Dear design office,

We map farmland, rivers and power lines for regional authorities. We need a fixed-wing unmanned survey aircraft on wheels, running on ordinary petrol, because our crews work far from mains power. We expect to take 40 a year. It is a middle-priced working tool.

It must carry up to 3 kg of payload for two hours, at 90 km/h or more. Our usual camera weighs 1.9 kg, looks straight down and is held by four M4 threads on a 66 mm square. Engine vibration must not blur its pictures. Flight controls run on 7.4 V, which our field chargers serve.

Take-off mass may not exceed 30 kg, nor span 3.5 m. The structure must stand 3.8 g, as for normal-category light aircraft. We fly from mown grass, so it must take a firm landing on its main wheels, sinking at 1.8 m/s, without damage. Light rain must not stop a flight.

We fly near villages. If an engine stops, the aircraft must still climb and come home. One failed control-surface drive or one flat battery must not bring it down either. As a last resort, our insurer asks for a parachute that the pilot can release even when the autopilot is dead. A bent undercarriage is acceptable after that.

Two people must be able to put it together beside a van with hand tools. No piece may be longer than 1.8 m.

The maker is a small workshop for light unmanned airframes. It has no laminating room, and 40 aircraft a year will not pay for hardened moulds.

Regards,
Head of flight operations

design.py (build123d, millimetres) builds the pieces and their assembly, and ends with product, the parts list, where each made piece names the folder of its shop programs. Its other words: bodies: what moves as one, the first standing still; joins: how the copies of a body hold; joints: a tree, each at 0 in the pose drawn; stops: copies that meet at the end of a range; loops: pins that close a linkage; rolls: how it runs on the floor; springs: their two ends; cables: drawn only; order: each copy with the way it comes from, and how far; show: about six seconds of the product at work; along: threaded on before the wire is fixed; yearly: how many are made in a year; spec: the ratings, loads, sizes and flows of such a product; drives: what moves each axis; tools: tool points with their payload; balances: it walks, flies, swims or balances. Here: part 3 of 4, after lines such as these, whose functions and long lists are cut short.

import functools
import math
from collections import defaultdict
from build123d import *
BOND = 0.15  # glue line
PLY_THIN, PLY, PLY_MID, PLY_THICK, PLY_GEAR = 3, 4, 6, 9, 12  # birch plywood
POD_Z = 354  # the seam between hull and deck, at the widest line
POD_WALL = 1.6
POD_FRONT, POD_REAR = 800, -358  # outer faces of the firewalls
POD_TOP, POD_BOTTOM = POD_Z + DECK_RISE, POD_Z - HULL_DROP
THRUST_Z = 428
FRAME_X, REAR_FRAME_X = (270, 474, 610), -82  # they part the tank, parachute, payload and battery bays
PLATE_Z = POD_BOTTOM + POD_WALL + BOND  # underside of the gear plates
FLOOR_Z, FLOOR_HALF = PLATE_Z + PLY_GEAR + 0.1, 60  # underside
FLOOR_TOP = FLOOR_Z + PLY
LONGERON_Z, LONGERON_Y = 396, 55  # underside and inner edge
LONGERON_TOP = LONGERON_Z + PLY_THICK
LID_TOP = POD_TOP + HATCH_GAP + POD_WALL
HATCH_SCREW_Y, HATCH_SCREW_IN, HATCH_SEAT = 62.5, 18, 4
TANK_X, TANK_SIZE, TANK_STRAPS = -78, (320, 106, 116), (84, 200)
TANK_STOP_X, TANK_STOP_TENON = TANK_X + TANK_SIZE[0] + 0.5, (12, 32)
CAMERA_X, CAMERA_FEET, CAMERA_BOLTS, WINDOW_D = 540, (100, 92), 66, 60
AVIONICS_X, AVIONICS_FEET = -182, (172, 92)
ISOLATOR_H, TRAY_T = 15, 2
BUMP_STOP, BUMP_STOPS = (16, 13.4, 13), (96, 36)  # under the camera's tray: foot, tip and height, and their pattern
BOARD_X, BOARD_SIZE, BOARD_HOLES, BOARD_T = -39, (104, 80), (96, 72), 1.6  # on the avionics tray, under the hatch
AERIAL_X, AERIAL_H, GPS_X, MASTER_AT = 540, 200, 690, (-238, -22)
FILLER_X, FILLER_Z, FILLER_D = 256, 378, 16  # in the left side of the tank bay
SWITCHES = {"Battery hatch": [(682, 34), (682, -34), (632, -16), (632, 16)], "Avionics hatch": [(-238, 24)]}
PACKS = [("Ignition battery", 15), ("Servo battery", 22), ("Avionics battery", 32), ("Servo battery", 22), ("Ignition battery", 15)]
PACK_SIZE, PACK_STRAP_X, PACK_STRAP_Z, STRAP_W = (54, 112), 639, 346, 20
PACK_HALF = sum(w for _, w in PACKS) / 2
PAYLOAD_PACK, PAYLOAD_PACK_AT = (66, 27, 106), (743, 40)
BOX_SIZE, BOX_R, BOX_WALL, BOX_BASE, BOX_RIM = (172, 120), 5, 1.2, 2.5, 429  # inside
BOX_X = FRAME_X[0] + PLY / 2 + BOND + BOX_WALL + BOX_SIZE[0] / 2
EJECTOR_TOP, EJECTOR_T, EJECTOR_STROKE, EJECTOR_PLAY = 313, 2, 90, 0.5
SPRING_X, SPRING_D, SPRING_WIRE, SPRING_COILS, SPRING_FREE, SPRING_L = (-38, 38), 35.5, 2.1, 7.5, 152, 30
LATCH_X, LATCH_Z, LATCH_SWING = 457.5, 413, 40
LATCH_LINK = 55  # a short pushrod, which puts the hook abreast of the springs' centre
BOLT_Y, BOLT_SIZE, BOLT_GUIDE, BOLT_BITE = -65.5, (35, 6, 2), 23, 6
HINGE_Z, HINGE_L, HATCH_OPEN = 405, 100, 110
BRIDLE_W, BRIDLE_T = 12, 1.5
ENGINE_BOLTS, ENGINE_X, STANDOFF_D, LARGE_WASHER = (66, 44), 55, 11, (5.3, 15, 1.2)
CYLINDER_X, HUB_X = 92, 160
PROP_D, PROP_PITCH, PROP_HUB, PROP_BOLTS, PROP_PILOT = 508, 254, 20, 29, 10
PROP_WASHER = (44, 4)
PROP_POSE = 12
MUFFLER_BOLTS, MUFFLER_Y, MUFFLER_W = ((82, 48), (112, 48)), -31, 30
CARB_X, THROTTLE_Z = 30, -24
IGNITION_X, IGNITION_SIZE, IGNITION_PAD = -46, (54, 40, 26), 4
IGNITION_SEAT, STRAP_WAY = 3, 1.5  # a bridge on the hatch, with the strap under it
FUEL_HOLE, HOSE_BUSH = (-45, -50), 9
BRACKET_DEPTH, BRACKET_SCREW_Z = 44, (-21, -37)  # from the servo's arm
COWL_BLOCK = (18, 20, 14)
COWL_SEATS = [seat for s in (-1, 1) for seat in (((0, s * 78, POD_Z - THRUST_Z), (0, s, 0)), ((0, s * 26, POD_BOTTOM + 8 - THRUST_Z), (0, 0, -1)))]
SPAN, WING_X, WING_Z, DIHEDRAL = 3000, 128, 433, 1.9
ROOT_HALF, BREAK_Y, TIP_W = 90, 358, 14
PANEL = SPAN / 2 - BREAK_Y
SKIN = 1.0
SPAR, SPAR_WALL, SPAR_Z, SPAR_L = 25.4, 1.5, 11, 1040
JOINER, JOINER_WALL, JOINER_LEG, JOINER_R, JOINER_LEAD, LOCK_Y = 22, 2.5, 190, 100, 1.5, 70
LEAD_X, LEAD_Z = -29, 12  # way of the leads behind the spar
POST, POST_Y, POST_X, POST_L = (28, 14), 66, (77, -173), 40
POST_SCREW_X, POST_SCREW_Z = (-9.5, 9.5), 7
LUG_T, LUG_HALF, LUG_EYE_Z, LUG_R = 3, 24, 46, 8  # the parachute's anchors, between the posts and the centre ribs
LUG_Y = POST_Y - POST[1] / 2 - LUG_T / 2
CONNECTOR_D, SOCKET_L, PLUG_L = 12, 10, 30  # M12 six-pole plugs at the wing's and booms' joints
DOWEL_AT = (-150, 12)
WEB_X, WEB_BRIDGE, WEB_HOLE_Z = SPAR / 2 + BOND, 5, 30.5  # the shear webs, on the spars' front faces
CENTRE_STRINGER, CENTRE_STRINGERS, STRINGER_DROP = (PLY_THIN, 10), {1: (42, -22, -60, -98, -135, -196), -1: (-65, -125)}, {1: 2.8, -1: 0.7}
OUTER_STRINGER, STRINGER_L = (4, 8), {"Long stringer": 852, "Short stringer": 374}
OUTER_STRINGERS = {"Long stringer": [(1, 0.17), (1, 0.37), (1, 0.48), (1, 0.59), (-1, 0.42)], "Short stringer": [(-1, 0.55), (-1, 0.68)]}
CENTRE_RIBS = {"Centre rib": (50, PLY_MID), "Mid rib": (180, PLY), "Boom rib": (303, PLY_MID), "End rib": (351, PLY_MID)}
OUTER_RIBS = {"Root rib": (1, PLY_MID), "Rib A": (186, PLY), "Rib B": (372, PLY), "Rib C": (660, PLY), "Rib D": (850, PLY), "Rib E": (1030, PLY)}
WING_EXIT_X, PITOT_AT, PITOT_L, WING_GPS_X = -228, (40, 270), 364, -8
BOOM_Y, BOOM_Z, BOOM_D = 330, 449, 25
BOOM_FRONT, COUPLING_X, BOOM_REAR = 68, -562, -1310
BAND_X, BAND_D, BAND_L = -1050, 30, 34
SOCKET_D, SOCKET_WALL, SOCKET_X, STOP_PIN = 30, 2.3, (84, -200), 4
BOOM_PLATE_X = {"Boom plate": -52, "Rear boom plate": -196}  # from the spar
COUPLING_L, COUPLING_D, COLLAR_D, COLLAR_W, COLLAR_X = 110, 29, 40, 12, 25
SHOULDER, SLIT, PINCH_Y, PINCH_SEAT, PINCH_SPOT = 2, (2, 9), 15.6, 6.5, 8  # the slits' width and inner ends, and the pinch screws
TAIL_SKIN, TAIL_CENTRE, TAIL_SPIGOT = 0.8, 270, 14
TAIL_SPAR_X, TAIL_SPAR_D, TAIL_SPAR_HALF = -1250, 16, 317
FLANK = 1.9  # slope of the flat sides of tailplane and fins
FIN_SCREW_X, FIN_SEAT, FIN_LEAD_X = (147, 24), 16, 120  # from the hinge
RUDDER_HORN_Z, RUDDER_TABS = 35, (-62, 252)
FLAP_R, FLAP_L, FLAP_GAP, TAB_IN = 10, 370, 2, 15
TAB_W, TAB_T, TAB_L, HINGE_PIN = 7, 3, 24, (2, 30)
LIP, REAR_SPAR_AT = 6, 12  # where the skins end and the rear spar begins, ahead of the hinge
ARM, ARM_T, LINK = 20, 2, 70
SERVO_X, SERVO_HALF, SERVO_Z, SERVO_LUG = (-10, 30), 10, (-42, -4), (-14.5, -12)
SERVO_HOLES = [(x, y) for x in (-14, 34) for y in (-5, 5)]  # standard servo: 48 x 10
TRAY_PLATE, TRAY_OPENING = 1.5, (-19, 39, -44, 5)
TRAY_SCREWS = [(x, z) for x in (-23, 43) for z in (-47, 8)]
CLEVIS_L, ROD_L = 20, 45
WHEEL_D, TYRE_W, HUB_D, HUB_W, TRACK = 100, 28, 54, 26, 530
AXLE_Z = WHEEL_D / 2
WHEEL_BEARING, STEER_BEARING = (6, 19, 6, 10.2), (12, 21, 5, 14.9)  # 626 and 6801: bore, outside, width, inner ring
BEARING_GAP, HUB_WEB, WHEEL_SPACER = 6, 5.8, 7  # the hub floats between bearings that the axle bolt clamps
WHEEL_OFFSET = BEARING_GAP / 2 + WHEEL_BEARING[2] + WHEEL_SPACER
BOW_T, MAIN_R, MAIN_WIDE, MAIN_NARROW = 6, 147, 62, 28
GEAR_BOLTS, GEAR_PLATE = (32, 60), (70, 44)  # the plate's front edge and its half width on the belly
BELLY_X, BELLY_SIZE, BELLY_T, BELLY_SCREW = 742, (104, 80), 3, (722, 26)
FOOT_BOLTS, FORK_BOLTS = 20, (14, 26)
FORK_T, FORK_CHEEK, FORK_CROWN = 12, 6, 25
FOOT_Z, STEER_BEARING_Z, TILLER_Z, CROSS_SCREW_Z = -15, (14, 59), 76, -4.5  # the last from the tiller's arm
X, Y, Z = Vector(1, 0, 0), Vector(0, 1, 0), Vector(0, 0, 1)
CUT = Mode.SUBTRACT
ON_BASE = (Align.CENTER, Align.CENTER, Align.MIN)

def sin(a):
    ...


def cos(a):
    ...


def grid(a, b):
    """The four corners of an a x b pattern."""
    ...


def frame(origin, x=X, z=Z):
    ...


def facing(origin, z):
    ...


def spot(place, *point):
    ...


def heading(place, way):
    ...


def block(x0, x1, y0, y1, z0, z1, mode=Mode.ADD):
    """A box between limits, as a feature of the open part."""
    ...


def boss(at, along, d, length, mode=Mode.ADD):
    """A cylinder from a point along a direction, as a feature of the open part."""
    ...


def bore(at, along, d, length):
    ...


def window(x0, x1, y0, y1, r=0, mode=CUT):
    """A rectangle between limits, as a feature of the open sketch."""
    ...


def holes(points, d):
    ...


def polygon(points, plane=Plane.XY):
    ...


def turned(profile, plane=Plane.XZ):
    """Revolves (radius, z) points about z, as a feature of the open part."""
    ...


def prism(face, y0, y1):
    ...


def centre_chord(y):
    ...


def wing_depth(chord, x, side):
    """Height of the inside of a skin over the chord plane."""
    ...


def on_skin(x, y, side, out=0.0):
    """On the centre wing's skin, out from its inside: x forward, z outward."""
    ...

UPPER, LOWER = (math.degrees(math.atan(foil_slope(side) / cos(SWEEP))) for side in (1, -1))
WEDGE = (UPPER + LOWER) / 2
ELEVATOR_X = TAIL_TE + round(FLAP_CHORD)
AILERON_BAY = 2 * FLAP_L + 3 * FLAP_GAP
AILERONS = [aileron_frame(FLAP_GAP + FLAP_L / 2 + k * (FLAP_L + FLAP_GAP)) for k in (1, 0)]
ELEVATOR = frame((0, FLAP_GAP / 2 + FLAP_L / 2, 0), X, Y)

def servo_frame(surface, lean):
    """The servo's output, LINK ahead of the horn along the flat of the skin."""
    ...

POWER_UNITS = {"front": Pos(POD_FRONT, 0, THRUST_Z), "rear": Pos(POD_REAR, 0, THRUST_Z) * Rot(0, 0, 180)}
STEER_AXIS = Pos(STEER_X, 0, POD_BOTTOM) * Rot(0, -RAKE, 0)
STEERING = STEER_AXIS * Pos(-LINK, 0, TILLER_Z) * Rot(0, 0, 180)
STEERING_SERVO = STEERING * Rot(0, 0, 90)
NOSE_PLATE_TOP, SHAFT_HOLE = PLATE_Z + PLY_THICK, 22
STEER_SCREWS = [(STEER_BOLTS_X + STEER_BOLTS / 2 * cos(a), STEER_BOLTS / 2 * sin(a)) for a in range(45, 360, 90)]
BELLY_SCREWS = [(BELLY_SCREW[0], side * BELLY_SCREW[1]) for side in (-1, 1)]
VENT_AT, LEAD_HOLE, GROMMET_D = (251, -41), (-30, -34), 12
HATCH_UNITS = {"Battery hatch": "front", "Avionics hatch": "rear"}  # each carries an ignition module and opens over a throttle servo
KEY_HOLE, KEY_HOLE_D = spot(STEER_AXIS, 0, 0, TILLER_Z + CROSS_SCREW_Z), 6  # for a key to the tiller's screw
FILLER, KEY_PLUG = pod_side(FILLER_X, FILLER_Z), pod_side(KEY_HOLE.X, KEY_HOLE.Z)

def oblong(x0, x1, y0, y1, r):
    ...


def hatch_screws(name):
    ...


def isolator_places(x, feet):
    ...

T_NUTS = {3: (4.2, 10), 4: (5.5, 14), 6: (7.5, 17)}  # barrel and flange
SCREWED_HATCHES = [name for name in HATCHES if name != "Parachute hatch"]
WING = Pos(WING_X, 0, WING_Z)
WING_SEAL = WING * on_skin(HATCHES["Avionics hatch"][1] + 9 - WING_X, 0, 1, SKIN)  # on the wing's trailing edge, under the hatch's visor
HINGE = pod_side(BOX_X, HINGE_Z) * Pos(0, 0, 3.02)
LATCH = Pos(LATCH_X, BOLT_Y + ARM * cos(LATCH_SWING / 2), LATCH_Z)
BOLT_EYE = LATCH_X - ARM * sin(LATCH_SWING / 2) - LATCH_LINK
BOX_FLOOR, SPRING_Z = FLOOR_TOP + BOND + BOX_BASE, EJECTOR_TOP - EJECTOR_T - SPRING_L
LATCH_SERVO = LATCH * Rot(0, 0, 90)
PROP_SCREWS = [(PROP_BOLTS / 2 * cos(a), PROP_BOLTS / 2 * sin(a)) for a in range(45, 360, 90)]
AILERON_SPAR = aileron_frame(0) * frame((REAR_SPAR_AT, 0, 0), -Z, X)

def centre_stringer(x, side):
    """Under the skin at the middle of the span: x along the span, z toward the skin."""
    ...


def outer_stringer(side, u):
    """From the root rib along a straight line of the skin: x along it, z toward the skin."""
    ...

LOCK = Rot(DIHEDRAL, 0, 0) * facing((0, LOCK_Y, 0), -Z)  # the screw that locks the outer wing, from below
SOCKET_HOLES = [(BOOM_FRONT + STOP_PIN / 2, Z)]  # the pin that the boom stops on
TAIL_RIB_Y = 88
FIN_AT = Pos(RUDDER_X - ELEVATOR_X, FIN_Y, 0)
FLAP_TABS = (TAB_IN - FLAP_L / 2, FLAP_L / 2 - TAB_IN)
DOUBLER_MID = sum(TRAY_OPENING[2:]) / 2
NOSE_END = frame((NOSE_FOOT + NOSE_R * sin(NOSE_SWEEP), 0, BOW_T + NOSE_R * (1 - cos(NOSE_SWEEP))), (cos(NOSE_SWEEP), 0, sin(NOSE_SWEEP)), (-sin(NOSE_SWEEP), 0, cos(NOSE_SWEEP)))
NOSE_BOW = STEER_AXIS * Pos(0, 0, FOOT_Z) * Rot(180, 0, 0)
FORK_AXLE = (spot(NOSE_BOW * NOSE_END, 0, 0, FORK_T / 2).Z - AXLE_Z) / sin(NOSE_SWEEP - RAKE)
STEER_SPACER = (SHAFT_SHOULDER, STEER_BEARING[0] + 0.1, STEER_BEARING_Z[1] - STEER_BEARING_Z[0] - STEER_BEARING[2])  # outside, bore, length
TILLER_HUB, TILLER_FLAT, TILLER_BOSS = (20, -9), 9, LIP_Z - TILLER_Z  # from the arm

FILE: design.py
def make_clevis():
    """Its pin is along z at the origin; the rod screws in from +x."""
    with BuildPart() as part:
        with BuildSketch():
            Circle(3)
            window(0, 12, -3, 3, mode=Mode.ADD)
        extrude(amount=3, both=True)
        boss((12, 0, 0), X, 5.6, CLEVIS_L - 12)
        block(-4, 10.5, -4, 4, -ARM_T / 2 - 0.1, ARM_T / 2 + 0.1, CUT)
        bore((0, 0, 0), Z, 2.1, 4)
        bore((0, 0, 0), -Z, 2, 4)
        bore((CLEVIS_L, 0, 0), -X, 3, 8.5)
    return part.part


def hinge_leaf(way):
    """A leaf of the parachute hatch's half-swaged spring hinge, on its axis; the fixed one (-1) carries the pin and the stop."""
    half = HINGE_L / 2
    with BuildPart() as part:
        block(way * 3.2, way * 15, -half, half, way * 1.8, way * 3)
        for y0, y1 in ((-half, -half / 2), (half / 2, half)) if way < 0 else ((0.1 - half / 2, half / 2 - 0.1),):
            boss((0, y0, 0), Y, 5.8, y1 - y0)
            block(0, way * 4, y0, y1, way * 1.8, way * 3)
        if way < 0:
            boss((0, -half, 0), Y, 2.5, HINGE_L)
            along, over = Vector(cos(HATCH_OPEN), sin(HATCH_OPEN)), Vector(-sin(HATCH_OPEN), cos(HATCH_OPEN))
            stop = [(-13, -2), (-4.5, -2), tuple(along * 4 + over * 3)[:2], tuple(along * 11 + over * 3)[:2]]
            add(prism(polygon(stop), half - 15, half - 5))
        else:
            bore((0, -half, 0), Y, 2.6, HINGE_L)
    return part.part


def make_hinge_base():
    return hinge_leaf(-1)


def make_hinge_leaf():
    return hinge_leaf(1)


def make_case(length, width, height, r=2):
    """A bought unit in a plain case, standing on z = 0."""
    with BuildPart() as part:
        Box(length, width, height, align=ON_BASE)
        fillet(part.edges().filter_by(Axis.Z), r)
    return part.part


def make_strap(width, height, r):
    """A closed loop along x, round a width x height that stands on z = 0."""
    with BuildPart() as part:
        with BuildSketch(Plane.YZ):
            window(-width / 2 - 1, width / 2 + 1, -1, height + 1, 1, Mode.ADD)
            window(-width / 2, width / 2, 0, height)
            if r:
                window(-width, width, height - r, height + 2)
                with Locations((0, height - r)):
                    add(strap_crown(width, r))
        extrude(amount=STRAP_W / 2, both=True)
    return part.part


def strap_crown(width, r):
    ring = oblong(-width / 2 - 1, width / 2 + 1, -2 * r, r + 1, r + 1) - oblong(-width / 2, width / 2, -2 * r, r, r)
    return ring - polygon([(-width, 0), (width, 0), (width, -3 * r), (-width, -3 * r)])


TANK_R, TANK_NECK_Z = 14, 72


def make_fuel_tank():
    """Blow-moulded, with four nipples in its stopper. Inside, lines run on to two felt pickups, the bottom and the roof; they are left out"""
    length, width, height = TANK_SIZE
    with BuildPart() as part:
        block(0, length, -width / 2, width / 2, 0, height)
        fillet(part.edges(), TANK_R)
        with BuildPart(mode=CUT) as room:
            block(1.5, length - 1.5, 1.5 - width / 2, width / 2 - 1.5, 1.5, height - 1.5)
            fillet(room.edges(), TANK_R - 1.5)
        boss((length - 1, 0, TANK_NECK_Z), X, 36, 14)
        for y, z in grid(12, 12):
            elbow, out = (length + 9, y, TANK_NECK_Z + z), (0, y, 0)
            boss(elbow, out, 4, 18)
            bore(elbow, out, 2.5, 18)
            bore((length + 10.5, y, TANK_NECK_Z + z), -X, 3, 14)
    return part.part


def make_fuel_filler():
    """A self-closing quick-fill valve, nearly flush with the skin"""
    r = FILLER_D / 2
    with BuildPart() as part:
        turned([(0, -14), (2, -14), (2, -8), (r, -8), (r, 0), (r + 3, 0), (r + 3, 2), (r - 1, 4), (0, 4)])
    return part.part


def make_master_switch():
    with BuildPart() as part:
        turned([(0, -20), (8, -20), (8, 0), (14, 0), (14, 4), (12, 4), (12, 19), (10, 21), (0, 21)])
    return part.part


def make_key_plug():
    r = KEY_HOLE_D / 2
    with BuildPart() as part:
        turned([(0, 1.2), (r + 1.5, 1), (r + 1.5, 0), (r, 0), (r, -POD_WALL), (r + 0.6, -POD_WALL), (r - 0.5, -POD_WALL - 2), (0, -POD_WALL - 2)])
    return part.part


SHACKLE = (5, 10, 19)  # bar, jaw and inside length


def make_shackle():
    """Its pin lies along y, and screws into the eye on the +y side."""
    bar, jaw, length = SHACKLE
    side, crown = (jaw + bar) / 2, length + bar
    with BuildPart() as part:
        with BuildLine() as path:
            Line((2, -side), (crown - side, -side))
            ThreePointArc((crown - side, -side), (crown, 0), (crown - side, side))
            Line((crown - side, side), (2, side))
        with BuildSketch(Plane.YZ.offset(2)):
            with Locations((-side, 0)):
                Circle(bar / 2 - 0.1)
        sweep(path=path.wire())
        for way, d in ((-1, bar + 0.3), (1, bar)):
            boss((0, way * jaw / 2, 0), Y * way, 2 * bar, bar)
            bore((0, way * jaw / 2, 0), Y * way, d, bar)
    return part.part


def make_camera():
    """It looks down; origin under its mounting flange"""
    with BuildPart() as part:
        with BuildSketch():
            RectangleRounded(CAMERA_BOLTS + 14, CAMERA_BOLTS + 14, 7)
            holes(grid(CAMERA_BOLTS, CAMERA_BOLTS), 4)
        extrude(amount=8)
        boss((0, 0, -26), Z, 66, 60)
        bore((0, 0, -26), Z, 54, 4)
        with BuildSketch(Plane.XY.offset(30)):
            RectangleRounded(92, 92, 8)
        extrude(amount=78)
    return part.part


def make_disc(d, t):
    with BuildPart() as part:
        Cylinder(d / 2, t, align=ON_BASE)
    return part.part


def make_isolator(waist):
    """A soft, waisted bobbin: an M4 stud below, tapped M4 above. Under its own tray each kind rings at 21 Hz, below the engines' idle."""
    with BuildPart() as part:
        turned([(0, -10), (2, -10), (2, 0), (7.5, 0), (7.5, 2), (waist / 2, 5), (waist / 2, 7), (7.5, 11), (7.5, ISOLATOR_H), (2, ISOLATOR_H), (2, ISOLATOR_H - 7), (0, ISOLATOR_H - 7)])
    return part.part


def make_bump_stop():
    """A self-adhesive rubber foot. In a hard landing the camera's tray meets it before the lens meets the window"""
    foot, tip, high = BUMP_STOP
    with BuildPart() as part:
        turned([(0, -high), (tip / 2, -high), (foot / 2, 0), (0, 0)])
    return part.part


def make_aerial():
    with BuildPart() as part:
        turned([(0, 0), (6, 0), (6, 22), (4, 28), (4, 75), (2, 85), (1.5, AERIAL_H), (0, AERIAL_H)])
        bore((0, 0, 0), Z, 6.35, 7)
    return part.part


def make_radio():
    """It hangs under the hatch by its SMA socket."""
    with BuildPart() as part:
        block(-45, 12, -16, 16, -12, 0)
        boss((0, 0, 0), Z, 6.35, 8)
    return part.part


def make_gps_aerial():
    with BuildPart() as part:
        Cylinder(21, 15, align=ON_BASE)
        fillet(part.edges().sort_by(Axis.Z)[-1], 9)
    return part.part


def make_pitot():
    """A probe on a carbon rod, whose tip stands 0.6 chords ahead of the wing; the foot holds its transducers. z = 0 lies on the skin"""
    with BuildPart() as part:
        block(-54, 0, -9, 9, -6, 0)
        block(-44, -4, -2, 2, -18, -6)
        boss((-44, 0, -18), X, 6, PITOT_L + 30)
        bore((PITOT_L - 14, 0, -18), -X, 2, 20)
    return part.part


def make_rocker_switch():
    with BuildPart() as part:
        block(-9.5, 9.5, -6.35, 6.35, -11, 0)
        block(-10.5, 10.5, -7.5, 7.5, 0, 2)
        block(-3.9, 3.9, -2.4, 2.4, -17.1, -11)
        add(prism(polygon([(-8, 2), (8, 2), (8, 5), (0, 3.1), (-8, 3.1)]), -5, 5))
    return part.part


def make_harness_socket():
    """M12 panel socket, keyed; its flange lies on z = 0."""
    r = CONNECTOR_D / 2
    with BuildPart() as part:
        turned([(0, -SOCKET_L), (r, -SOCKET_L), (r, 0), (r + 1.5, 0), (r + 1.5, 1.5), (r, 1.5), (r, 9), (0, 9)])
    return part.part


def make_harness_plug():
    """Its mate on a free lead, with a screw ring; it carries no load of the joint."""
    r = CONNECTOR_D / 2
    with BuildPart() as part:
        turned([(r, 2.5), (r + 1.5, 2.5), (r + 1.5, 12), (r, 13), (r, PLUG_L - 3), (r - 1, PLUG_L), (0, PLUG_L), (0, 9), (r, 9)])
    return part.part


def make_grommet():
    """A push-in type for a 12 hole in a 1.6 wall, whose outer face is z = 0."""
    r, wall = GROMMET_D / 2, POD_WALL
    with BuildPart() as part:
        turned([(3, 2), (r + 2, 2), (r + 2, 0), (r, 0), (r, -wall), (r + 0.8, -wall), (r - 0.5, -wall - 2), (3, -wall - 2)])
    return part.part


def make_t_nut(d):
    barrel, flange = T_NUTS[d]
    with BuildPart() as part:
        turned([(d / 2, -1.2), (flange / 2, -1.2), (flange / 2, 0), (barrel / 2, 0), (barrel / 2, 8), (d / 2, 8)])
    return part.part


def make_ring(inside, outside, length, z=0):
    with BuildPart() as part:
        turned([(inside / 2, z), (outside / 2, z), (outside / 2, z + length), (inside / 2, z + length)])
    return part.part


HEADS = {"ISO4762": {2: (3.8, 2), 4: (7, 4), 5: (8.5, 5), 6: (10, 6)}, "ISO7380": {3: (5.7, 1.65), 4: (7.6, 2.2)}, "TAPPING": {2.2: (4.2, 1.8), 2.9: (5.5, 2.4)}}
WASHERS = {6: (6.4, 12, 1.6)}
NUTS = {3: (5.5, 2.4, 2.4), 4: (7, 3.2, 5), 6: (10, 5.2, 7)}


def make_standard(name):
    """A screw, nut, washer, pin, rod or insert, by its standard's name."""
    kind, size = name.split()
    d, length = (float(v) for v in (size.lstrip("M") + "x0").split("x")[:2])
    with BuildPart() as part:
        if kind in HEADS:
            head, high = HEADS[kind][d]
            crown = [(head / 2, high * 0.9), (head * 0.45, high)] if kind == "ISO4762" else [(head / 2, high * 0.3), (head * 0.4, high * 0.7), (head * 0.26, high)]
            tip = [(d * 0.1, -length), (d / 2, d * 0.8 - length)] if kind == "TAPPING" else [(d * 0.38, -length), (d / 2, d * 0.12 - length)]
            turned([(0, -length), *tip, (d / 2, 0), (head / 2, 0), *crown, (0, high)])
            with BuildSketch(Plane.XY.offset(high)):
                RegularPolygon(d * (0.4 if kind == "ISO4762" else 0.3), 6, major_radius=False)
            extrude(amount=-high * 0.55, mode=CUT)
        elif kind in ("ISO4032", "ISO10511"):
            flats, high, top = NUTS[d]
            with BuildSketch():
                RegularPolygon(flats / 2, 6, major_radius=False)
            extrude(amount=high)
            if top > high:
                boss((0, 0, high), Z, flats * 0.92, top - high)
            bore((0, 0, 0), Z, d, top)
        elif kind == "ISO2338":
            Cylinder(d / 2, length, align=ON_BASE)
            chamfer(part.edges().filter_by(GeomType.CIRCLE), d / 10)
        elif kind == "ROD":
            boss((0, 0, 0), -Z, d, length)
        else:
            add(make_ring(*{"ISO7089": WASHERS.get(d), "INSERT": (d, d + 1, length, -length), "STANDOFF": (d, d + 1.2, length)}[kind]))
    return part.part

# ---------------------------------------------------------------- where each copy goes, and in which order
# Limit load 3.8 g at 26 kg: with no help from the skins the centre spar works at 212 MPa, the joiners at 120, the outer spars at 89.
# Webs, stringers and nose strips close the wing's box and keep its skins from buckling under that load.
# Machine screws without a locknut have a nylon patch if they are undone in the field, else thread lock (200 C grade at the engines)
# Leads and hoses are laid before the skins and the deck are bonded over them; the order leaves them out

PLACES, BODIES = defaultdict(list), defaultdict(list, airframe=[])
JOINS, JOINTS, LOOPS, DRIVES, STOPS, SPRINGS, ORDER, MAIN, CABLES = ([] for _ in range(9))
SIDES = {"left": 1, "right": -1}


def sided(place, side, middle=None):
    """A place on the left, or its image on the right for a piece that is symmetric in its y (or about z = middle)."""
    if side > 0:
        return place
    origin, x, z = (Vector(v.X, -v.Y, v.Z) for v in (place.position, heading(place, X), heading(place, Z)))
    return frame(origin, x, z) if middle is None else frame(origin + z * 2 * middle, x, -z)


def turned_over(v, side):
    return Vector(v.X, side * v.Y, v.Z)


def copy(name, place, body="airframe", **joins):
    PLACES[name].append(place)
    this = f"{name}-{len(PLACES[name])}"
    BODIES[body].append(this)
    for how, others in joins.items():
        JOINS.extend([this, other, how] for other in ([others] if isinstance(others, str) else others))
    return this


def put(steps, copies, way=None, travel=None, **more):
    step = {"put": [copies] if isinstance(copies, str) else list(copies), **more}
    if way is not None:
        step |= {"from": [round(v, 6) for v in way], "travel": travel}
    steps.append(step)
    return copies


def fit(steps, name, place, way=None, travel=None, body="airframe", **joins):
    return put(steps, copy(name, place, body, **joins), way, travel)


def fasten(steps, name, places, travel, body="airframe", end=Z, **joins):
    """Screws, nuts or pins that all come in along their own axis."""
    return put(steps, [copy(name, place, body, **joins) for place in places], heading(places[0], end), travel)


def aside(name, steps):
    ORDER.append({"group": name, "steps": steps})
    return "@" + name


def hinge(name, on, at, axis, **more):
    JOINTS.append({"name": name, "type": "hinge", "on": on, "moves": name, "at": list(at), "axis": list(axis), **more})


def slide(name, on, at, axis, travel, **more):
    JOINTS.append({"name": name, "type": "slide", "on": on, "moves": name, "at": list(at), "axis": list(axis), "range": [0, travel], **more})


def fit_servo(steps, name, place, arm_angle, way, travel, side=1, **more):
    case = copy("Servo", sided(place, side))
    arm = copy("Servo arm", sided(place * Rot(0, 0, arm_angle), side), f"{name} servo")
    put(steps, [case, arm], turned_over(heading(place, way), side), travel)
    fasten(steps, "Screw 2.9x9.5", [sided(place * Pos(x, y, SERVO_LUG[1]), side) for x, y in SERVO_HOLES], 12)
    if abs(arm_angle) > 135:  # the arm lies over a screw, and is lifted off its spline meanwhile
        steps[-1]["aside"] = {arm: list(heading(place, Z) * 15)}
    hinge(f"{name} servo", "airframe", turned_over(place.position, side), turned_over(heading(place, Z), side) * side, **more)
    return [case, arm]


def drive(joint, servo):
    """Lasting and stall torque. A servo turns 120 at most; where it works a pushrod, the driven axis carries the range and the drive"""
    DRIVES.append({"joint": joint, "by": servo, "rated": 0.8, "peak": 2.5, "speed": 350})


def fit_pushrod(steps, name, place, arm_angle, way, travel, side=1, roll=0, piece="Pushrod", link=LINK, at_servo="Clevis"):
    """Arm and horn are parallel and alike, so the driven axis follows the servo 1:1. Gives each end's frame and clevis."""
    fore = place * Pos(ARM * cos(arm_angle), ARM * sin(arm_angle), 0)
    aft, body, rod = fore * Pos(-link, 0, 0) * Rot(roll, 0, 0), f"{name} rod", []
    along, axis = turned_over(heading(fore, X), side), turned_over(heading(fore, Z), side) * side
    fit(rod, piece, sided(fore * Pos((ROD_L - LINK) / 2, 0, 0) * Rot(0, 90, 0), side), body=body)
    ends = ((fore * Rot(0, 0, 180), along), (aft, -along))
    for end, out in ends:
        fit(rod, "Nut M3", sided(end * Pos(CLEVIS_L, 0, 0) * Rot(0, 90, 0), side), out, 15, body)
    clevises = [fit(rod, clevis, sided(end, side), out, 12, body) for clevis, (end, out) in zip((at_servo, "Clevis"), ends)]
    put(steps, aside(body, rod), turned_over(heading(place, way), side), travel)
    hinge(body, f"{name} servo", turned_over(fore.position, side), axis)
    LOOPS.append({"between": [body, name], "at": list(turned_over(aft.position, side)), "axis": list(axis)})
    return list(zip((fore, aft), clevises))


def fit_pin(steps, name, end, side=1):
    """A clevis's pin is an M2 screw, set with thread lock"""
    place, clevis = end
    fasten(steps, "Screw M2x6", [sided(place * Pos(0, 0, 3), side)], 8, f"{name} rod", glue=clevis)


def fit_surface(steps, name, piece, place, horn_z, tabs, lean, limit, holders, side, twin=False):
    """A control surface is pinned to its tabs and bonded in; its servo and pushrod follow. Gives the servo's frame."""
    def here(local, middle=None):
        return sided(place * local, side, middle)

    forward, outward, along = (turned_over(heading(place, v), side) for v in (X, Y, Z))
    own, tray = [], []
    surface = fit(own, piece, here(Pos(0, 0, 0), None if twin else 0), body=name)
    fit(own, "Horn", here(Pos(0, 0, horn_z - ARM_T / 2), ARM_T / 2), outward, 30, name, glue=surface)
    for z, out, holder in zip(tabs, (-1, 1), holders):
        fit(own, "Hinge tab", here(Pos(0, 0, z - TAB_T / 2)), forward, 20, glue=holder)
        fit(own, "Hinge pin", here(Pos(0, 0, z - HINGE_PIN[1] / 2)), along * out, 45, name, glue=surface)
    put(steps, aside(name, own), -forward, 40)
    hinge(name, "airframe", turned_over(spot(place, 0, 0, horn_z), side), along * side, range=[-limit, limit])
    servo = servo_frame(place * Pos(0, 0, horn_z), lean)
    fit(tray, f"{'Left' if side > 0 else 'Right'} servo tray", sided(servo, side))
    drive(name, fit_servo(tray, name, servo, 90 - lean, -Y, 40, side))
    put(steps, aside(f"{name} tray", tray), turned_over(heading(servo, Y), side), 40)
    fasten(steps, "Screw 2.2x9.5", [sided(servo * facing((x, FLAP_R + TRAY_PLATE, z), Y), side) for x, z in TRAY_SCREWS], 12)
    for pin in fit_pushrod(steps, name, servo, 90 - lean, Y, 20, side):
        fit_pin(steps, name, pin, side)
    return servo


def fit_doubler(steps, servo, skin, wall, side):
    place = servo * frame((0, FLAP_R - wall - BOND / 2, DOUBLER_MID), X, -Y)
    fit(steps, "Servo doubler", sided(place, side), turned_over(heading(place, Z), side), 30, glue=skin)


def fit_wheel(name, place, carrier):
    """Tyre, hub and bearings, built aside about the axle."""
    steps, axis = [], heading(place, Z)
    hub = fit(steps, "Wheel hub", place, body=name)
    tyre = fit(steps, "Tyre", place, axis, 40, name, glue=hub)
    for way in (-1, 1):
        seat = place * Pos(0, 0, BEARING_GAP / 2 if way > 0 else -BEARING_GAP / 2 - WHEEL_BEARING[2])
        put(steps, [copy("Wheel bearing outer", seat, name, press=hub), copy("Wheel bearing inner", seat, carrier)], axis * way, 20)
        if way < 0:
            fit(steps, "Bearing spacer", place * Pos(0, 0, -BEARING_GAP / 2), axis, 25, carrier)
    hinge(name, carrier, place.position, Y)
    WHEELS.append([name, tyre])
    return steps


WHEELS = []
POD = Pos(0, 0, POD_Z)
THROTTLES = {end: unit * Pos(CARB_X - LINK, 0, THROTTLE_Z) * Rot(0, 0, 180) for end, unit in POWER_UNITS.items()}
TRAY_Z = FLOOR_TOP + ISOLATOR_H


def fit_nose_gear(hull):
    plate = fit(MAIN, "Nose plate", Pos(0, 0, PLATE_Z), Z, 100, glue=hull)
    fasten(MAIN, "T-nut M4", [facing((x, y, NOSE_PLATE_TOP), -Z) for x, y in BELLY_SCREWS], 100, end=-Z, press=plate)
    body, up, steps = "nose steering", heading(STEER_AXIS, Z), []
    housing = fit(steps, "Steering housing", STEER_AXIS)
    for z in STEER_BEARING_Z[::-1]:
        seat = STEER_AXIS * Pos(0, 0, z)
        put(steps, [copy("Steering bearing outer", seat, press=housing), copy("Steering bearing inner", seat, body)], -up, z + 10)
        if z > STEER_BEARING_Z[0]:
            fit(steps, "Steering spacer", seat * Pos(0, 0, -STEER_SPACER[2]), -up, z + 10, body)
    put(MAIN, aside("steering housing", steps), Z, 100)
    fit(MAIN, "Belly plate", Pos(0, 0, POD_BOTTOM - BELLY_T), -Z, 20)
    for name, places in (("Screw M4x20", STEER_SCREWS), ("Screw M4x16", BELLY_SCREWS)):
        fasten(MAIN, name, [facing((x, y, POD_BOTTOM - BELLY_T), -Z) for x, y in places], 25)

    leg, fork = [], NOSE_BOW * NOSE_END
    wheel = facing(spot(fork, FORK_AXLE, 0, FORK_T / 2), Y)
    fit(leg, "Nose bow", NOSE_BOW, body=body)
    fit(leg, "Steering shaft", STEER_AXIS * Pos(0, 0, FOOT_Z), up, 20, body)
    fasten(leg, "Screw M4x12", [NOSE_BOW * Pos(s * FOOT_BOLTS / 2, 0, BOW_T) for s in (-1, 1)], 15, body)
    fit(leg, "Nose fork", fork, heading(fork, X), 60, body)
    fasten(leg, "Screw M4x16", [fork * facing((x, 0, -BOW_T), -Z) for x in FORK_BOLTS], 20, body)
    steps = fit_wheel("nose wheel", wheel, body)
    for way in (-1, 1):
        fit(steps, "Axle spacer", wheel * facing((0, 0, way * (WHEEL_OFFSET - WHEEL_SPACER)), Z * way), Y * way, 15, body)
    put(leg, aside("nose wheel", steps), heading(fork, X), 80)
    fasten(leg, "Screw M6x55", [wheel * facing((0, 0, -WHEEL_OFFSET - FORK_CHEEK), -Z)], 60, body)
    fasten(leg, "Locknut M6", [wheel * Pos(0, 0, WHEEL_OFFSET + FORK_CHEEK)], 15, body)
    put(MAIN, aside("nose leg", leg), -up, 100)
    tiller = STEER_AXIS * Pos(0, 0, TILLER_Z) * Rot(0, 0, -90)
    fit(MAIN, "Tiller", tiller, up, 40, body)
    fasten(MAIN, "Screw M4x12", [tiller * facing((-TILLER_FLAT, 0, CROSS_SCREW_Z), -X)], 15, body)
    hinge(body, "airframe", tiller.position, up, range=[-30, 30])
    return plate


def fit_main_gear():
    bow = Pos(0, 0, POD_BOTTOM) * Rot(0, 0, 90) * Rot(180, 0, 0)
    fit(MAIN, "Main bow", bow, -Z, 30)
    fasten(MAIN, "Washer M6", [facing((x, y, POD_BOTTOM - BOW_T), -Z) for x, y in grid(*GEAR_BOLTS)], 10)
    fasten(MAIN, "Screw M6x20", [facing((x, y, POD_BOTTOM - BOW_T - 1.6), -Z) for x, y in grid(*GEAR_BOLTS)], 25)
    for hand, side in SIDES.items():
        wheel, out = facing((0, side * TRACK / 2, AXLE_Z), Y * side), Y * side
        steps = fit_wheel(f"{hand} wheel", wheel, "airframe")
        fasten(steps, "Screw M6x40", [wheel * Pos(0, 0, WHEEL_OFFSET - WHEEL_SPACER)], 45)
        fit(steps, "Axle spacer", wheel * Pos(0, 0, -WHEEL_OFFSET), -out, 25)
        put(MAIN, aside(f"{hand} wheel", steps), out, 25)
        fasten(MAIN, "Locknut M6", [wheel * facing((0, 0, -WHEEL_OFFSET - BOW_T), -Z)], 15)


def fit_launcher(steps, carriers):
    """The parachute's box with its springs and ejector, which the longerons then shut in."""
    box = fit(steps, "Parachute box", Pos(0, 0, 0), Z, 170, glue=carriers)
    for x in SPRING_X:
        spring = fit(steps, "Ejector spring", Pos(BOX_X + x, 0, SPRING_Z), Z, 160)
        SPRINGS.append({"copy": spring, "from": ["airframe", [BOX_X + x, 0, SPRING_Z]], "to": ["ejector", [BOX_X + x, 0, SPRING_Z + SPRING_L]]})
    return box, fit(steps, "Ejector", Pos(0, 0, 0), Z, 145, "ejector")


def fit_framework(hull, gear_plate, nose_plate):
    """Floor, frames, firewalls and longerons, built aside and lowered into the hull."""
    steps = []
    floor = fit(steps, "Floor", Pos(0, 0, FLOOR_Z), glue=gear_plate)
    frames = [fit(steps, "Frame", frame((x - PLY / 2, 0, POD_Z), Y, X), X, POD_FRONT - x + 10, glue=[floor, hull]) for x in FRAME_X]
    frames.append(fit(steps, "Rear frame", frame((REAR_FRAME_X - PLY / 2, 0, POD_Z), Y, X), -X, REAR_FRAME_X - POD_REAR + 10, glue=[floor, hull, gear_plate]))
    walls = {end: fit(steps, "Firewall", unit * frame((-PLY_THICK, 0, POD_Z - THRUST_Z), Y, X), heading(unit, X), 20, glue=[floor, hull]) for end, unit in POWER_UNITS.items()}
    JOINS.append([walls["front"], nose_plate, "glue"])
    longerons, strips, stop = [], [], fit(steps, "Tank stop", frame((TANK_STOP_X, 0, FLOOR_TOP), Y, X), Z, 20, glue=floor)
    box, ejector = fit_launcher(steps, [floor, frames[0]])
    for hand, side in SIDES.items():
        web = fit(steps, "Side web", sided(frame((0, FLOOR_HALF, 0), X, -Y), side, PLY / 2), Y * side, 40, glue=[floor, stop, frames[0], frames[-1], gear_plate])
        own = []
        longerons.append(fit(own, "Longeron", sided(Pos(0, 0, LONGERON_Z), side, PLY_THICK / 2), glue=[*frames, *walls.values(), web, box]))
        fasten(own, "T-nut M6", [Pos(WING_X + x, side * POST_Y, LONGERON_Z) for x in POST_X], 15, end=-Z, press=longerons[-1])
        fasten(own, "T-nut M3", [Pos(x, y, LONGERON_Z) for name in SCREWED_HATCHES for x, y in hatch_screws(name) if y * side > 0], 15, end=-Z, press=longerons[-1])
        put(steps, aside(f"{hand} longeron", own), Y * side, 40)
        strips.append(fit(steps, "Seam strip", POD * Rot(0 if side > 0 else 180, 0, 0), Y * side, 15, glue=[*frames, hull]))
    STOPS.extend([{"joint": "ejector", "at": 0, "between": [ejector, box]}, {"joint": "ejector", "at": EJECTOR_STROKE, "between": [ejector, longerons[0]]}])
    for name, feet in (("Isolator", isolator_places(CAMERA_X, CAMERA_FEET)), ("Avionics isolator", isolator_places(AVIONICS_X, AVIONICS_FEET))):
        fasten(steps, name, [Pos(x, y, FLOOR_TOP) for x, y in feet], 15)
        fasten(steps, "Locknut M4", [facing((x, y, FLOOR_Z), -Z) for x, y in feet], 10)
    fasten(steps, "Bump stop", [facing((CAMERA_X + x, y, FLOOR_TOP), -Z) for x, y in grid(*BUMP_STOPS)], 15, end=-Z, glue=floor)
    fasten(steps, "Receiver", RECEIVERS, 20, glue=frames[1])
    for end, unit in POWER_UNITS.items():
        fit_stand_offs(steps, unit, -1)
        for at, out in COWL_SEATS:
            fit(steps, "Cowl block", unit * frame(at, X, out), heading(unit, X), 10, glue=walls[end])
        fit(steps, "Hose bush", unit * facing((0, *FUEL_HOLE), -X), heading(unit, X), 15, glue=walls[end])
        fit(steps, "Servo bracket", THROTTLES[end], Z, 80)  # its servo lifts out through the hatch above
        fasten(steps, "Screw 2.9x19", [unit * facing((0, 0, THROTTLE_Z + z), X) for z in BRACKET_SCREW_Z], 22)
    for x, y in CUT_OFFS.values():
        fit(steps, "Ignition cut-off", Pos(x, y, FLOOR_TOP), Z, 160, glue=floor)
    put(MAIN, aside("framework", steps), Z, 100)
    return [*frames, *walls.values(), *longerons, *strips]


CUT_OFFS = {"front": (728, -44), "rear": (-320, 42)}


def fit_stand_offs(steps, unit, level):
    """The upper or lower pair, with a large washer on each face of the plywood."""
    bolts, t = [(y, z) for y, z in grid(*ENGINE_BOLTS) if z * level > 0], LARGE_WASHER[2]
    for name, x, way in (("Large washer M5", 0, X), ("Stand-off", t, X), ("Large washer M5", -PLY_THICK, -X), ("Screw M5x20", -PLY_THICK - t, -X)):
        fasten(steps, name, [unit * facing((x, y, z), way) for y, z in bolts], 25)


def fit_power_unit(end, lever_pin):
    unit, steps = POWER_UNITS[end], []
    out, left = heading(unit, X), heading(unit, Y)
    hub = unit * frame((HUB_X, 0, 0), (0, sin(PROP_POSE), cos(PROP_POSE)), X)
    fit_stand_offs(MAIN, unit, 1)
    engine = put(steps, [copy("Engine", unit), copy("Crankshaft", hub, f"{end} propeller")])
    lever = unit * Pos(CARB_X, 0, THROTTLE_Z) * Rot(0, 0, 90)
    put(steps, [copy("Carburettor", unit), copy("Throttle", lever, f"{end} throttle")], -out, 20)
    fasten(steps, "Screw M4x40", [unit * facing((CARB_X - 8, y, 0), -X) for y in (-15, 15)], 45)
    put(MAIN, aside(f"{end} engine", steps), out, 70)
    fasten(MAIN, "Screw M5x16", [unit * facing((ENGINE_X + 6, y, z), X) for y, z in grid(*ENGINE_BOLTS)], 20)
    fit_pin(MAIN, f"{end} throttle", lever_pin)
    fit(MAIN, "Cowl", unit, out, 220)
    for at, way in COWL_SEATS:
        fasten(MAIN, "Screw 2.9x16", [unit * facing(Vector(at) + X * COWL_BLOCK[0] / 2 + Vector(way) * 4, way)], 20)
    fit(MAIN, "Muffler", unit, -left, 40)
    fasten(MAIN, "Screw M5x40", [unit * facing((x, MUFFLER_Y - MUFFLER_W, z), -Y) for x, z in MUFFLER_BOLTS], 45)
    body = f"{end} propeller"
    fit(MAIN, "Tractor propeller" if end == "front" else "Pusher propeller", hub, out, 45, body)
    fit(MAIN, "Propeller washer", hub * Pos(0, 0, PROP_HUB), out, 20, body)
    fasten(MAIN, "Screw M5x35", [hub * Pos(x, y, PROP_HUB + PROP_WASHER[1]) for x, y in PROP_SCREWS], 40, body)
    hinge(body, "airframe", hub.position, out)
    hinge(f"{end} throttle", "airframe", lever.position, Z, range=[-37.5, 37.5])
    DRIVES.append({"joint": body, "by": engine, "rated": 3.0, "peak": 3.4, "speed": 42000})


def fit_equipment():
    tank = fit(MAIN, "Fuel tank", Pos(TANK_X, 0, FLOOR_TOP), Z, 160)
    put(MAIN, [copy("Tank strap", Pos(x, 0, FLOOR_Z), tie=tank) for x in TANK_STRAPS], in_place="tied")

    tray, steps = Pos(AVIONICS_X, 0, TRAY_Z), []
    plate = fit(steps, "Avionics tray", tray)
    fasten(steps, "Board standoff", [tray * Pos(BOARD_X + x, y, 0) for x, y in grid(*BOARD_HOLES)], 12, end=-Z, press=plate)
    fit(steps, "Power board", BOARD, Z, 20)
    fasten(steps, "Screw M3x6", [BOARD * Pos(x, y, BOARD_T) for x, y in grid(*BOARD_HOLES)], 10)
    fit(steps, "Autopilot", AUTOPILOT, Z, 20, glue=plate)
    fit(steps, "Changeover unit", CHANGEOVER, Z, 20, glue=plate)
    put(MAIN, aside("avionics", steps), Z, 160)
    fasten(MAIN, "Screw M4x8", [tray * Pos(x, y, TRAY_T) for x, y in grid(*AVIONICS_FEET)], 12)

    tray, steps = Pos(CAMERA_X, 0, TRAY_Z), []
    fit(steps, "Camera tray", tray)
    fit(steps, "Camera", tray * Pos(0, 0, TRAY_T), Z, 35)
    fasten(steps, "Screw M4x8", [tray * facing((x, y, 0), -Z) for x, y in grid(CAMERA_BOLTS, CAMERA_BOLTS)], 12)
    put(MAIN, aside("camera", steps), Z, 170)
    fasten(MAIN, "Screw M4x8", [tray * Pos(x, y, TRAY_T) for x, y in grid(*CAMERA_FEET)], 12)

    y = -PACK_HALF
    for name, width in PACKS:
        fit(MAIN, name, Pos(PACK_FRONT - PACK_SIZE[0] / 2, y + width / 2, FLOOR_TOP), Z, 160)
        y += width
    put(MAIN, copy("Battery strap", frame((FRAME_X[2] - PLY / 2, 0, PACK_STRAP_Z), -Z, X)), in_place="tied")
    put(MAIN, copy("Battery top strap", Pos(PACK_STRAP_X, 0, FLOOR_Z)), in_place="tied")
    pack = fit(MAIN, "Payload battery", Pos(*PAYLOAD_PACK_AT, FLOOR_TOP), Z, 160)
    put(MAIN, copy("Payload battery strap", Pos(*PAYLOAD_PACK_AT, FLOOR_Z), tie=pack), in_place="tied")


BOARD = Pos(AVIONICS_X + BOARD_X, 0, TRAY_Z + 8) * Rot(0, 0, 180)
AUTOPILOT, CHANGEOVER = (Pos(AVIONICS_X + x, 0, TRAY_Z + TRAY_T) for x in (41, 81))
RECEIVERS = [frame((FRAME_X[1] + PLY / 2, y, 360), Z, X) for y in (22, -22)]  # 250 from the nearest ignition
PACK_FRONT = FRAME_X[2] + PLY / 2 + PACK_SIZE[0]
PARACHUTE_SIZE = (*(v - 2 * EJECTOR_PLAY for v in BOX_SIZE), BOX_RIM - EJECTOR_TOP)  # 2.4 l, packed by hand


def fit_hatches(deck):
    for name in SCREWED_HATCHES:
        fit(MAIN, name.replace("hatch", "seal"), POD, Z, 20, glue=deck)
        steps = []
        cover = fit(steps, name, POD)
        for x, y in SWITCHES.get(name, []):
            fit(steps, "Switch", Pos(x, y, LID_TOP), Z, 25, press=cover)
        if name in HATCH_UNITS:
            unit = Pos(0, 0, LID_TOP - THRUST_Z) * POWER_UNITS[HATCH_UNITS[name]]
            fit(steps, "Grommet", unit * Pos(*LEAD_HOLE, 0), Z, 10)
            pad = fit(steps, "Ignition pad", unit * Pos(IGNITION_X, 0, IGNITION_SEAT), Z, 20, glue=cover)
            module = fit(steps, "Ignition module", unit * Pos(IGNITION_X, 0, IGNITION_SEAT + IGNITION_PAD), Z, 20, glue=pad)
            put(steps, copy("Ignition strap", unit * Pos(IGNITION_X, 0, STRAP_WAY), tie=module), in_place="tied")
        if name == "Avionics hatch":
            fit(steps, "Master switch", Pos(*MASTER_AT, LID_TOP), Z, 25, glue=cover)
        if name == "Battery hatch":
            fit(steps, "GPS aerial", Pos(GPS_X, 0, LID_TOP), Z, 20, glue=cover)
        if name == "Payload hatch":
            fit(steps, "Telemetry radio", Pos(AERIAL_X, 0, LID_TOP - POD_WALL), -Z, 40)
            fit(steps, "Aerial", Pos(AERIAL_X, 0, LID_TOP), Z, 12)
        put(MAIN, aside(name.lower(), steps), Z, 70)
        fasten(MAIN, "Screw M3x12", [Pos(x, y, LONGERON_TOP + HATCH_SEAT) for x, y in hatch_screws(name)], 40)


def fit_parachute(deck, bolt):
    """The engines are cut and the bolt is drawn; the hatch flies open to the side, edge-on to the air, and the springs throw
    the pack up. Its pilot chute is 0.5 m above the deck, twice the height of the rear propeller's tips, when it passes them."""
    body, freed = "parachute hatch", {"parachute latch servo": LATCH_SWING}
    fit(MAIN, "Parachute seal", POD, Z, 20, glue=deck)
    pack = fit(MAIN, "Parachute", Pos(BOX_X, 0, EJECTOR_TOP), Z, 140, "parachute")
    cover = put(MAIN, copy("Parachute hatch", POD, body), path=[[-BOLT_BITE - 1, 0, 0], [0, 0, 50]])  # its hook slides under the bolt
    leaves = put(MAIN, [copy("Hinge base", HINGE, glue=deck), copy("Hinge leaf", HINGE, body, glue=cover)], heading(HINGE, Z), 20)
    hinge(body, "airframe", HINGE.position, -X, range=[0, HATCH_OPEN], after=freed, holds_by=[bolt, cover])
    STOPS.extend([{"joint": body, "at": 0, "between": [cover, "Parachute box-1"]}, {"joint": body, "at": HATCH_OPEN, "between": leaves}])
    freed = freed | {body: HATCH_OPEN}
    slide("ejector", "airframe", (BOX_X, 0, EJECTOR_TOP), Z, EJECTOR_STROKE, after=freed, holds_by=[pack, cover])
    slide("parachute", "ejector", (BOX_X, 0, EJECTOR_TOP), Z, PARACHUTE_THROW, after=freed, comes_out=True, holds_by="load")


PARACHUTE_THROW = 250


def fit_pod():
    hull = fit(MAIN, "Hull", POD)
    plate = fit(MAIN, "Gear plate", Pos(0, 0, PLATE_Z), Z, 100, glue=hull)
    fasten(MAIN, "T-nut M6", [facing((x, y, PLATE_Z + PLY_GEAR), -Z) for x, y in grid(*GEAR_BOLTS)], 100, end=-Z, press=plate)
    fit(MAIN, "Camera window", Pos(CAMERA_X, 0, PLATE_Z), Z, 100, glue=hull)
    nose_plate = fit_nose_gear(hull)
    framework = fit_framework(hull, plate, nose_plate)
    fit(MAIN, "Steering bracket", STEERING_SERVO, heading(STEER_AXIS, Z), 160, glue=nose_plate)
    drive("nose steering", fit_servo(MAIN, "nose steering", STEERING_SERVO, 0, Z, 160))
    for pin in fit_pushrod(MAIN, "nose steering", STEERING, 90, Y, 20):
        fit_pin(MAIN, "nose steering", pin)
    lever_pins = {}
    for end, servo in THROTTLES.items():
        drive(f"{end} throttle", fit_servo(MAIN, f"{end} throttle", servo, -90, Z, 80))
        pin, lever_pins[end] = fit_pushrod(MAIN, f"{end} throttle", servo, -90, -X, 110, roll=180, at_servo="Nylon clevis")  # it insulates the servo from the engine
        fit_pin(MAIN, f"{end} throttle", pin)
    body = "parachute latch"
    bolt = fit(MAIN, "Latch bolt", Pos(BOLT_EYE, BOLT_Y, LATCH_Z - BOLT_SIZE[2] / 2), X, BOLT_SIZE[0], body)
    slide(body, "airframe", (BOLT_EYE, BOLT_Y, LATCH_Z), X, 2 * ARM * sin(LATCH_SWING / 2))
    drive(f"{body} servo", fit_servo(MAIN, body, LATCH_SERVO, 180 - LATCH_SWING / 2, Z, 70, range=[0, LATCH_SWING]))
    for pin in fit_pushrod(MAIN, body, LATCH, -90 - LATCH_SWING / 2, -Y, 20, piece="Short pushrod", link=LATCH_LINK):
        fit_pin(MAIN, body, pin)
    deck = fit(MAIN, "Deck", POD, Z, 130, glue=[hull, *framework])
    fit(MAIN, "Fuel filler", FILLER, heading(FILLER, Z), 20, glue=deck)
    fit(MAIN, "Key plug", KEY_PLUG, heading(KEY_PLUG, Z), 10)
    fit_main_gear()
    for end in POWER_UNITS:
        fit_power_unit(end, lever_pins[end])
    fit_equipment()
    fit_parachute(deck, bolt)
    return deck


JOINER_AT = WING * Pos(0, BREAK_Y, SPAR_Z)
OUTER = JOINER_AT * Rot(DIHEDRAL, 0, 0) * Pos(0, 0, -SPAR_Z)
WING_PLUG = OUTER * frame((LEAD_X, -0.7, LEAD_Z), X, Y)  # the plug is screwed on while the panel is still a hand's width out
TAIL = Pos(ELEVATOR_X, 0, BOOM_Z)
BOOM_PLUG = frame((COUPLING_X - SHOULDER / 2, BOOM_Y, BOOM_Z), Y, X)  # the plug is drawn out of the coupling and screwed on before the tail goes in


def fit_rib(steps, name, wing, y, t, side, travel, **joins):
    place = wing * frame((0, y + t, 0), X, -Y)
    return fit(steps, name, sided(place, side, t / 2), turned_over(heading(wing, Y), side), travel, **joins)


def fit_tab_blocks(steps, place, tabs, spar, side):
    return [fit(steps, "Tab block", sided(place * frame((REAR_SPAR_AT + PLY, 0, z), Z, X), side), turned_over(heading(place, X), side), 10, glue=spar) for z in tabs]


def fit_centre_wing():
    steps, ribs, anchors = [], [], []
    spar = fit(steps, "Centre spar", WING * Pos(0, 0, SPAR_Z))
    for side in SIDES.values():
        own, plates, out = {}, [], turned_over(heading(OUTER, Y), side)
        for name, (y, t) in CENTRE_RIBS.items():
            if name == "End rib":
                plates = [fit(steps, plate, frame((WING_X + x, side * BOOM_Y, BOOM_Z), Y, X), Y * side, 60, glue=own["Boom rib"]) for plate, x in BOOM_PLATE_X.items()]
            own[name] = fit_rib(steps, name, WING, y, t, side, BREAK_Y - y + 10, glue=[spar, *plates])
        fit(steps, "Wing joiner", JOINER_AT if side > 0 else Pos(WING_X, -BREAK_Y, WING_Z + SPAR_Z) * Rot(0, 0, 180), Y * side, JOINER_LEG + 10, glue=spar)
        socket = fit(steps, "Boom socket", Pos(0, side * BOOM_Y, BOOM_Z), -X, 300, glue=plates)
        fit(steps, "Stop pin", Pos(SOCKET_HOLES[0][0], side * BOOM_Y, BOOM_Z - SOCKET_D / 2), Z, 40, glue=socket)
        FRONT_BOOMS[side] = fit(steps, "Front boom", Pos(0, side * BOOM_Y, BOOM_Z), -X, 300, glue=socket)
        for x in POST_X:
            to_spar = -1 if x > 0 else 1
            lug = fit(steps, "Bridle lug", WING * frame((x, side * LUG_Y + to_spar * LUG_T / 2, 0), X * to_spar, -Y * to_spar), Z, 60, glue=own["Centre rib"])
            fit(steps, "Wing post", Pos(WING_X + x, side * POST_Y, LONGERON_TOP), Z, 90, glue=lug)
            fasten(steps, "Screw M4x20", [WING * facing((x + dx, side * CENTRE_RIBS["Centre rib"][0], POST_SCREW_Z), -Y * side) for dx in POST_SCREW_X], 25)
            anchors.append(WING * Pos(x, side * LUG_Y, LUG_EYE_Z))
        fit(steps, "Harness socket", sided(WING_PLUG, side), out, 20, glue=own["End rib"])
        ribs += own.values()
    web = fit(steps, "Centre web", WING * frame((WEB_X, 0, 0), Y, X), Z, 70, glue=[spar, *ribs])
    nose = fit(steps, "Centre nose strip", WING, X, 30, glue=ribs)
    stringers, crossed = defaultdict(list), [rib for rib in ribs if rib.startswith(("Centre", "Mid"))]
    for side, xs in CENTRE_STRINGERS.items():
        for x in xs:
            place = WING * centre_stringer(x, side)
            lying = place * Rot(90, 0, 0) * Pos(0, 0, -PLY_THIN / 2)
            stringers[side].append(fit(steps, "Upper stringer" if side > 0 else "Lower stringer", lying, heading(place, Z), 20, glue=crossed))
    lower = fit(steps, "Centre lower skin", WING, -Z, 60, glue=[*ribs, web, nose, *stringers[-1]])
    upper = fit(steps, "Centre upper skin", WING, Z, 70, glue=[*ribs, web, nose, *stringers[1], lower])
    fit(steps, "Pitot", PITOT, -Z, 20, glue=lower)
    fit(steps, "GPS aerial", WING_GPS, Z, 20, glue=upper)
    fit(steps, "Wing seal", WING_SEAL, Z, 20, glue=upper)
    put(MAIN, aside("centre wing", steps), Z, 90)
    fasten(MAIN, "Screw M6x50", [Pos(WING_X + x, side * POST_Y, LONGERON_TOP + POST_L) for x in POST_X for side in SIDES.values()], 90)
    for eye in anchors:
        fit(MAIN, "Shackle", eye, Z, 20)
        fasten(MAIN, "Screw M5x20", [eye * facing((0, -SHACKLE[1] / 2 - SHACKLE[0], 0), -Y)], 25)


FRONT_BOOMS = {}
PITOT = WING * Pos(*PITOT_AT, wing_depth(centre_chord(PITOT_AT[1] - 9), PITOT_AT[0], -1) - SKIN - 0.03) * Rot(0, LOWER, 0)
WING_GPS = WING * on_skin(WING_GPS_X, 0, 1, SKIN + 0.03)  # the main one: 400 from the nearest ignition, and with a free sky


def fit_outer_wing(hand, side):
    steps, title = [], hand.title()
    out, up = (turned_over(heading(OUTER, v), side) for v in (Y, Z))
    spar = fit(steps, "Outer spar", sided(OUTER * Pos(0, 0, SPAR_Z) * Rot(0, 0, 0 if side > 0 else 180), side))
    ribs = [fit_rib(steps, name, OUTER, y, t, side, SPAR_L - y + 10, glue=spar) for name, (y, t) in OUTER_RIBS.items()]
    rear = fit(steps, "Aileron spar", sided(OUTER * AILERON_SPAR, side), turned_over(heading(OUTER * AILERON_SPAR, -X), side), AILERON_BAY + 20, glue=ribs[2:])
    blocks = [fit_tab_blocks(steps, OUTER * place, FLAP_TABS, rear, side) for place in AILERONS]
    web = fit(steps, "Outer web", sided(OUTER * frame((WEB_X, 0, 0), Y, X), side, PLY_THIN / 2), up, 70, glue=[spar, *ribs[:5]])
    nose = fit(steps, f"{title} nose strip", sided(OUTER, side), X, 30, glue=ribs)

    def fit_stringers(skin):
        places = [(kind, sided(OUTER * outer_stringer(*at), side)) for kind, some in OUTER_STRINGERS.items() for at in some if at[0] == skin]
        return [fit(steps, kind, place, heading(place, Z), 20, glue=[rib for rib, (y, _) in zip(ribs, OUTER_RIBS.values()) if y < STRINGER_L[kind]]) for kind, place in places]

    lower = fit(steps, f"{title} lower skin", sided(OUTER, side), -up, 40, glue=[*ribs, rear, web, nose, *fit_stringers(-1)])
    for place in AILERONS:
        fit_doubler(steps, OUTER * servo_frame(place, WEDGE), lower, SKIN, side)
    upper = fit(steps, f"{title} upper skin", sided(OUTER, side), up, 60, glue=[*ribs, rear, web, nose, *fit_stringers(1), lower])
    fit(steps, f"{title} wing tip", sided(OUTER * Pos(0, PANEL - TIP_W, 0), side), out, 30, glue=[upper, lower])
    fit(steps, "Wing dowel", sided(OUTER * facing((DOWEL_AT[0], 8, DOWEL_AT[1]), -Y), side), -out, 20, glue=ribs[0])
    servos = [fit_surface(steps, f"{hand} {which} aileron", "Aileron", OUTER * place, 0, FLAP_TABS, WEDGE, 20, [[rear, one] for one in pair], side)
              for which, place, pair in zip(("inner", "outer"), AILERONS, blocks)]
    fit(MAIN, "Harness plug", sided(WING_PLUG, side), out, 15)
    put(MAIN, aside(f"{hand} wing", steps), out, JOINER_LEG + 20)
    fasten(MAIN, "Screw M4x25", [sided(JOINER_AT * LOCK * Pos(0, 0, SPAR / 2), side)], 30)
    return servos

def fit_tail():
    steps, servos, pinches = [], {}, []
    spar = fit(steps, "Tail spar", Pos(TAIL_SPAR_X, 0, BOOM_Z) * Rot(0, 0, 90))
    ribs = [fit_rib(steps, "Tail rib", TAIL, TAIL_RIB_Y, PLY, side, TAIL_SPAR_HALF, glue=spar) for side in SIDES.values()]
    rear = fit(steps, "Elevator spar", TAIL * frame((REAR_SPAR_AT, 0, 0), Y, X), -X, 20, glue=ribs)
    blocks = {side: fit_tab_blocks(steps, TAIL * ELEVATOR, FLAP_TABS[:1], rear, side) for side in SIDES.values()}
    nose = fit(steps, "Tail nose strip", TAIL, X, 20, glue=ribs)
    lower = fit(steps, "Tail lower skin", TAIL, -Z, 30, glue=[*ribs, rear, nose])
    for side in SIDES.values():
        fit_doubler(steps, TAIL * servo_frame(ELEVATOR, FLANK), lower, TAIL_SKIN, side)
    upper = fit(steps, "Tail upper skin", TAIL, Z, 30, glue=[*ribs, rear, nose, lower])
    for hand, side in SIDES.items():
        title, fin_at = hand.title(), TAIL * FIN_AT
        end = fit(steps, f"{title} tail end", TAIL, Y * side, 70, glue=[spar, upper, lower])
        fasten(steps, "Insert M4", [sided(fin_at * facing((x, -FIN_SEAT, 0), Y), side) for x in FIN_SCREW_X], 20, press=end)
        elevator = fit_surface(steps, f"{hand} elevator", "Elevator", TAIL * ELEVATOR, 0, FLAP_TABS, FLANK, 25, [[rear, *blocks[side]], end], side)
        fin = fit(steps, f"{title} fin", sided(fin_at, side), Y * side, 30)
        fasten(steps, "Screw M4x30", [sided(fin_at * facing((x, 6, 0), Y), side) for x in FIN_SCREW_X], 45)
        rudder = fit_surface(steps, f"{hand} rudder", f"{title} rudder", fin_at, RUDDER_HORN_Z, RUDDER_TABS, FLANK, 25, [fin, fin], side, twin=True)
        servos[side] = elevator, rudder
        boom = fit(steps, "Rear boom", Pos(0, side * BOOM_Y, BOOM_Z), X, 170, glue=end)
        fit(steps, "Boom band", facing((BAND_X, side * BOOM_Y, BOOM_Z), X), X, COUPLING_X - BAND_X + BAND_L, glue=boom)
        mouth = sided(BOOM_PLUG, side)
        disc = fit(steps, "Plug disc", mouth * Pos(0, 0, -PLY), X, 15, glue=boom)
        fit(steps, "Harness socket", mouth, X, 20, glue=disc)
        fit(steps, "Harness plug", mouth, X, 15)
        coupling = frame((COUPLING_X, side * BOOM_Y, BOOM_Z), Z, -X * side)
        fit(MAIN, "Boom coupling", coupling, -X, 65, clamp=[FRONT_BOOMS[side], boom])
        pinches += [coupling * facing((PINCH_SEAT, PINCH_Y, way * COLLAR_X), X) for way in (-1, 1)]
    put(MAIN, aside("tail", steps), -X, 100)
    fasten(MAIN, "Cap screw M4x16", pinches, 20)
    return servos


DECK = fit_pod()
fit_centre_wing()
fit_hatches(DECK)
TAIL_SERVOS = fit_tail()
WING_SERVOS = {side: fit_outer_wing(hand, side) for hand, side in SIDES.items()}


# ---------------------------------------------------------------- leads and hoses
# Servo bus, 7.4 V, 2 A in cruise, 6 A working and 12 A peak: two lithium packs, a switch and an ideal diode each, the power board.
#   Twelve three-core leads (0.5 mm2) leave it, each behind its own 2.6 A resettable fuse: four ailerons through the wing, an elevator
#   and a rudder through each boom, two throttles, nose steering and parachute latch along the pod. They are gathered into four keyed,
#   latching plugs of different sizes under the avionics hatch; the wing comes off at two of them. Outer wings and tail part at M12
#   plugs. Each servo has its own driver and potentiometer.
# Receiver rail, 5 V 0.3 A: the board's regulator, from the servo bus. It feeds the changeover unit, and through it both receivers.
#   All twelve pulses come from the changeover unit, by a latched ribbon. It passes the autopilot's on, and the pilot's own, parachute
#   included, when he calls for them or the autopilot falls silent. With neither, it shuts the throttles and releases the parachute.
# Avionics rail, 7.4 V 1.1 A: its own pack and the master switch, joined on the board by diodes to a fused back-up from the servo
#   bus. The autopilot trips the camera through an opto-coupler, and feeds and reads radio, both satellite receivers and pitot.
# Payload rail, 11.1 V 1.5 A: its own pack, with a 3 A fuse, and its own switch; it feeds the camera and nothing else.
# Ignition rails, 7.4 V 0.6 A each: pack, switch, opto cut-off, CDI module, which reads the Hall pickup and fires the plug.
#   Stop: either the switch or the changeover unit's cut-off lead opens the rail and stops that engine.
# Supply and ignition leads run in the left duct, all signals in the right one.
# Each pack has its own short-circuit protection. A switch breaks the plus core only; the minus core runs past it in the same lead
# Leads that go to a hatch, to the wing or to an M12 plug have 150 of slack, so that they can be unplugged by hand; they are drawn taut

SERVO_LEAD, POWER_LEAD, DATA_LEAD, HOSE = (4, "#8a4a1c plastic"), (4, "red rubber"), (4, "black rubber"), (5, "#d9b92c rubber")
THIN_LEAD, RIBBON = (2, "black rubber"), (2, "grey plastic")
BRIDLE = (BRIDLE_T, "#777b7e fabric")  # aramid tape 12 x 1.5, 6.7 kN, with sewn eyes
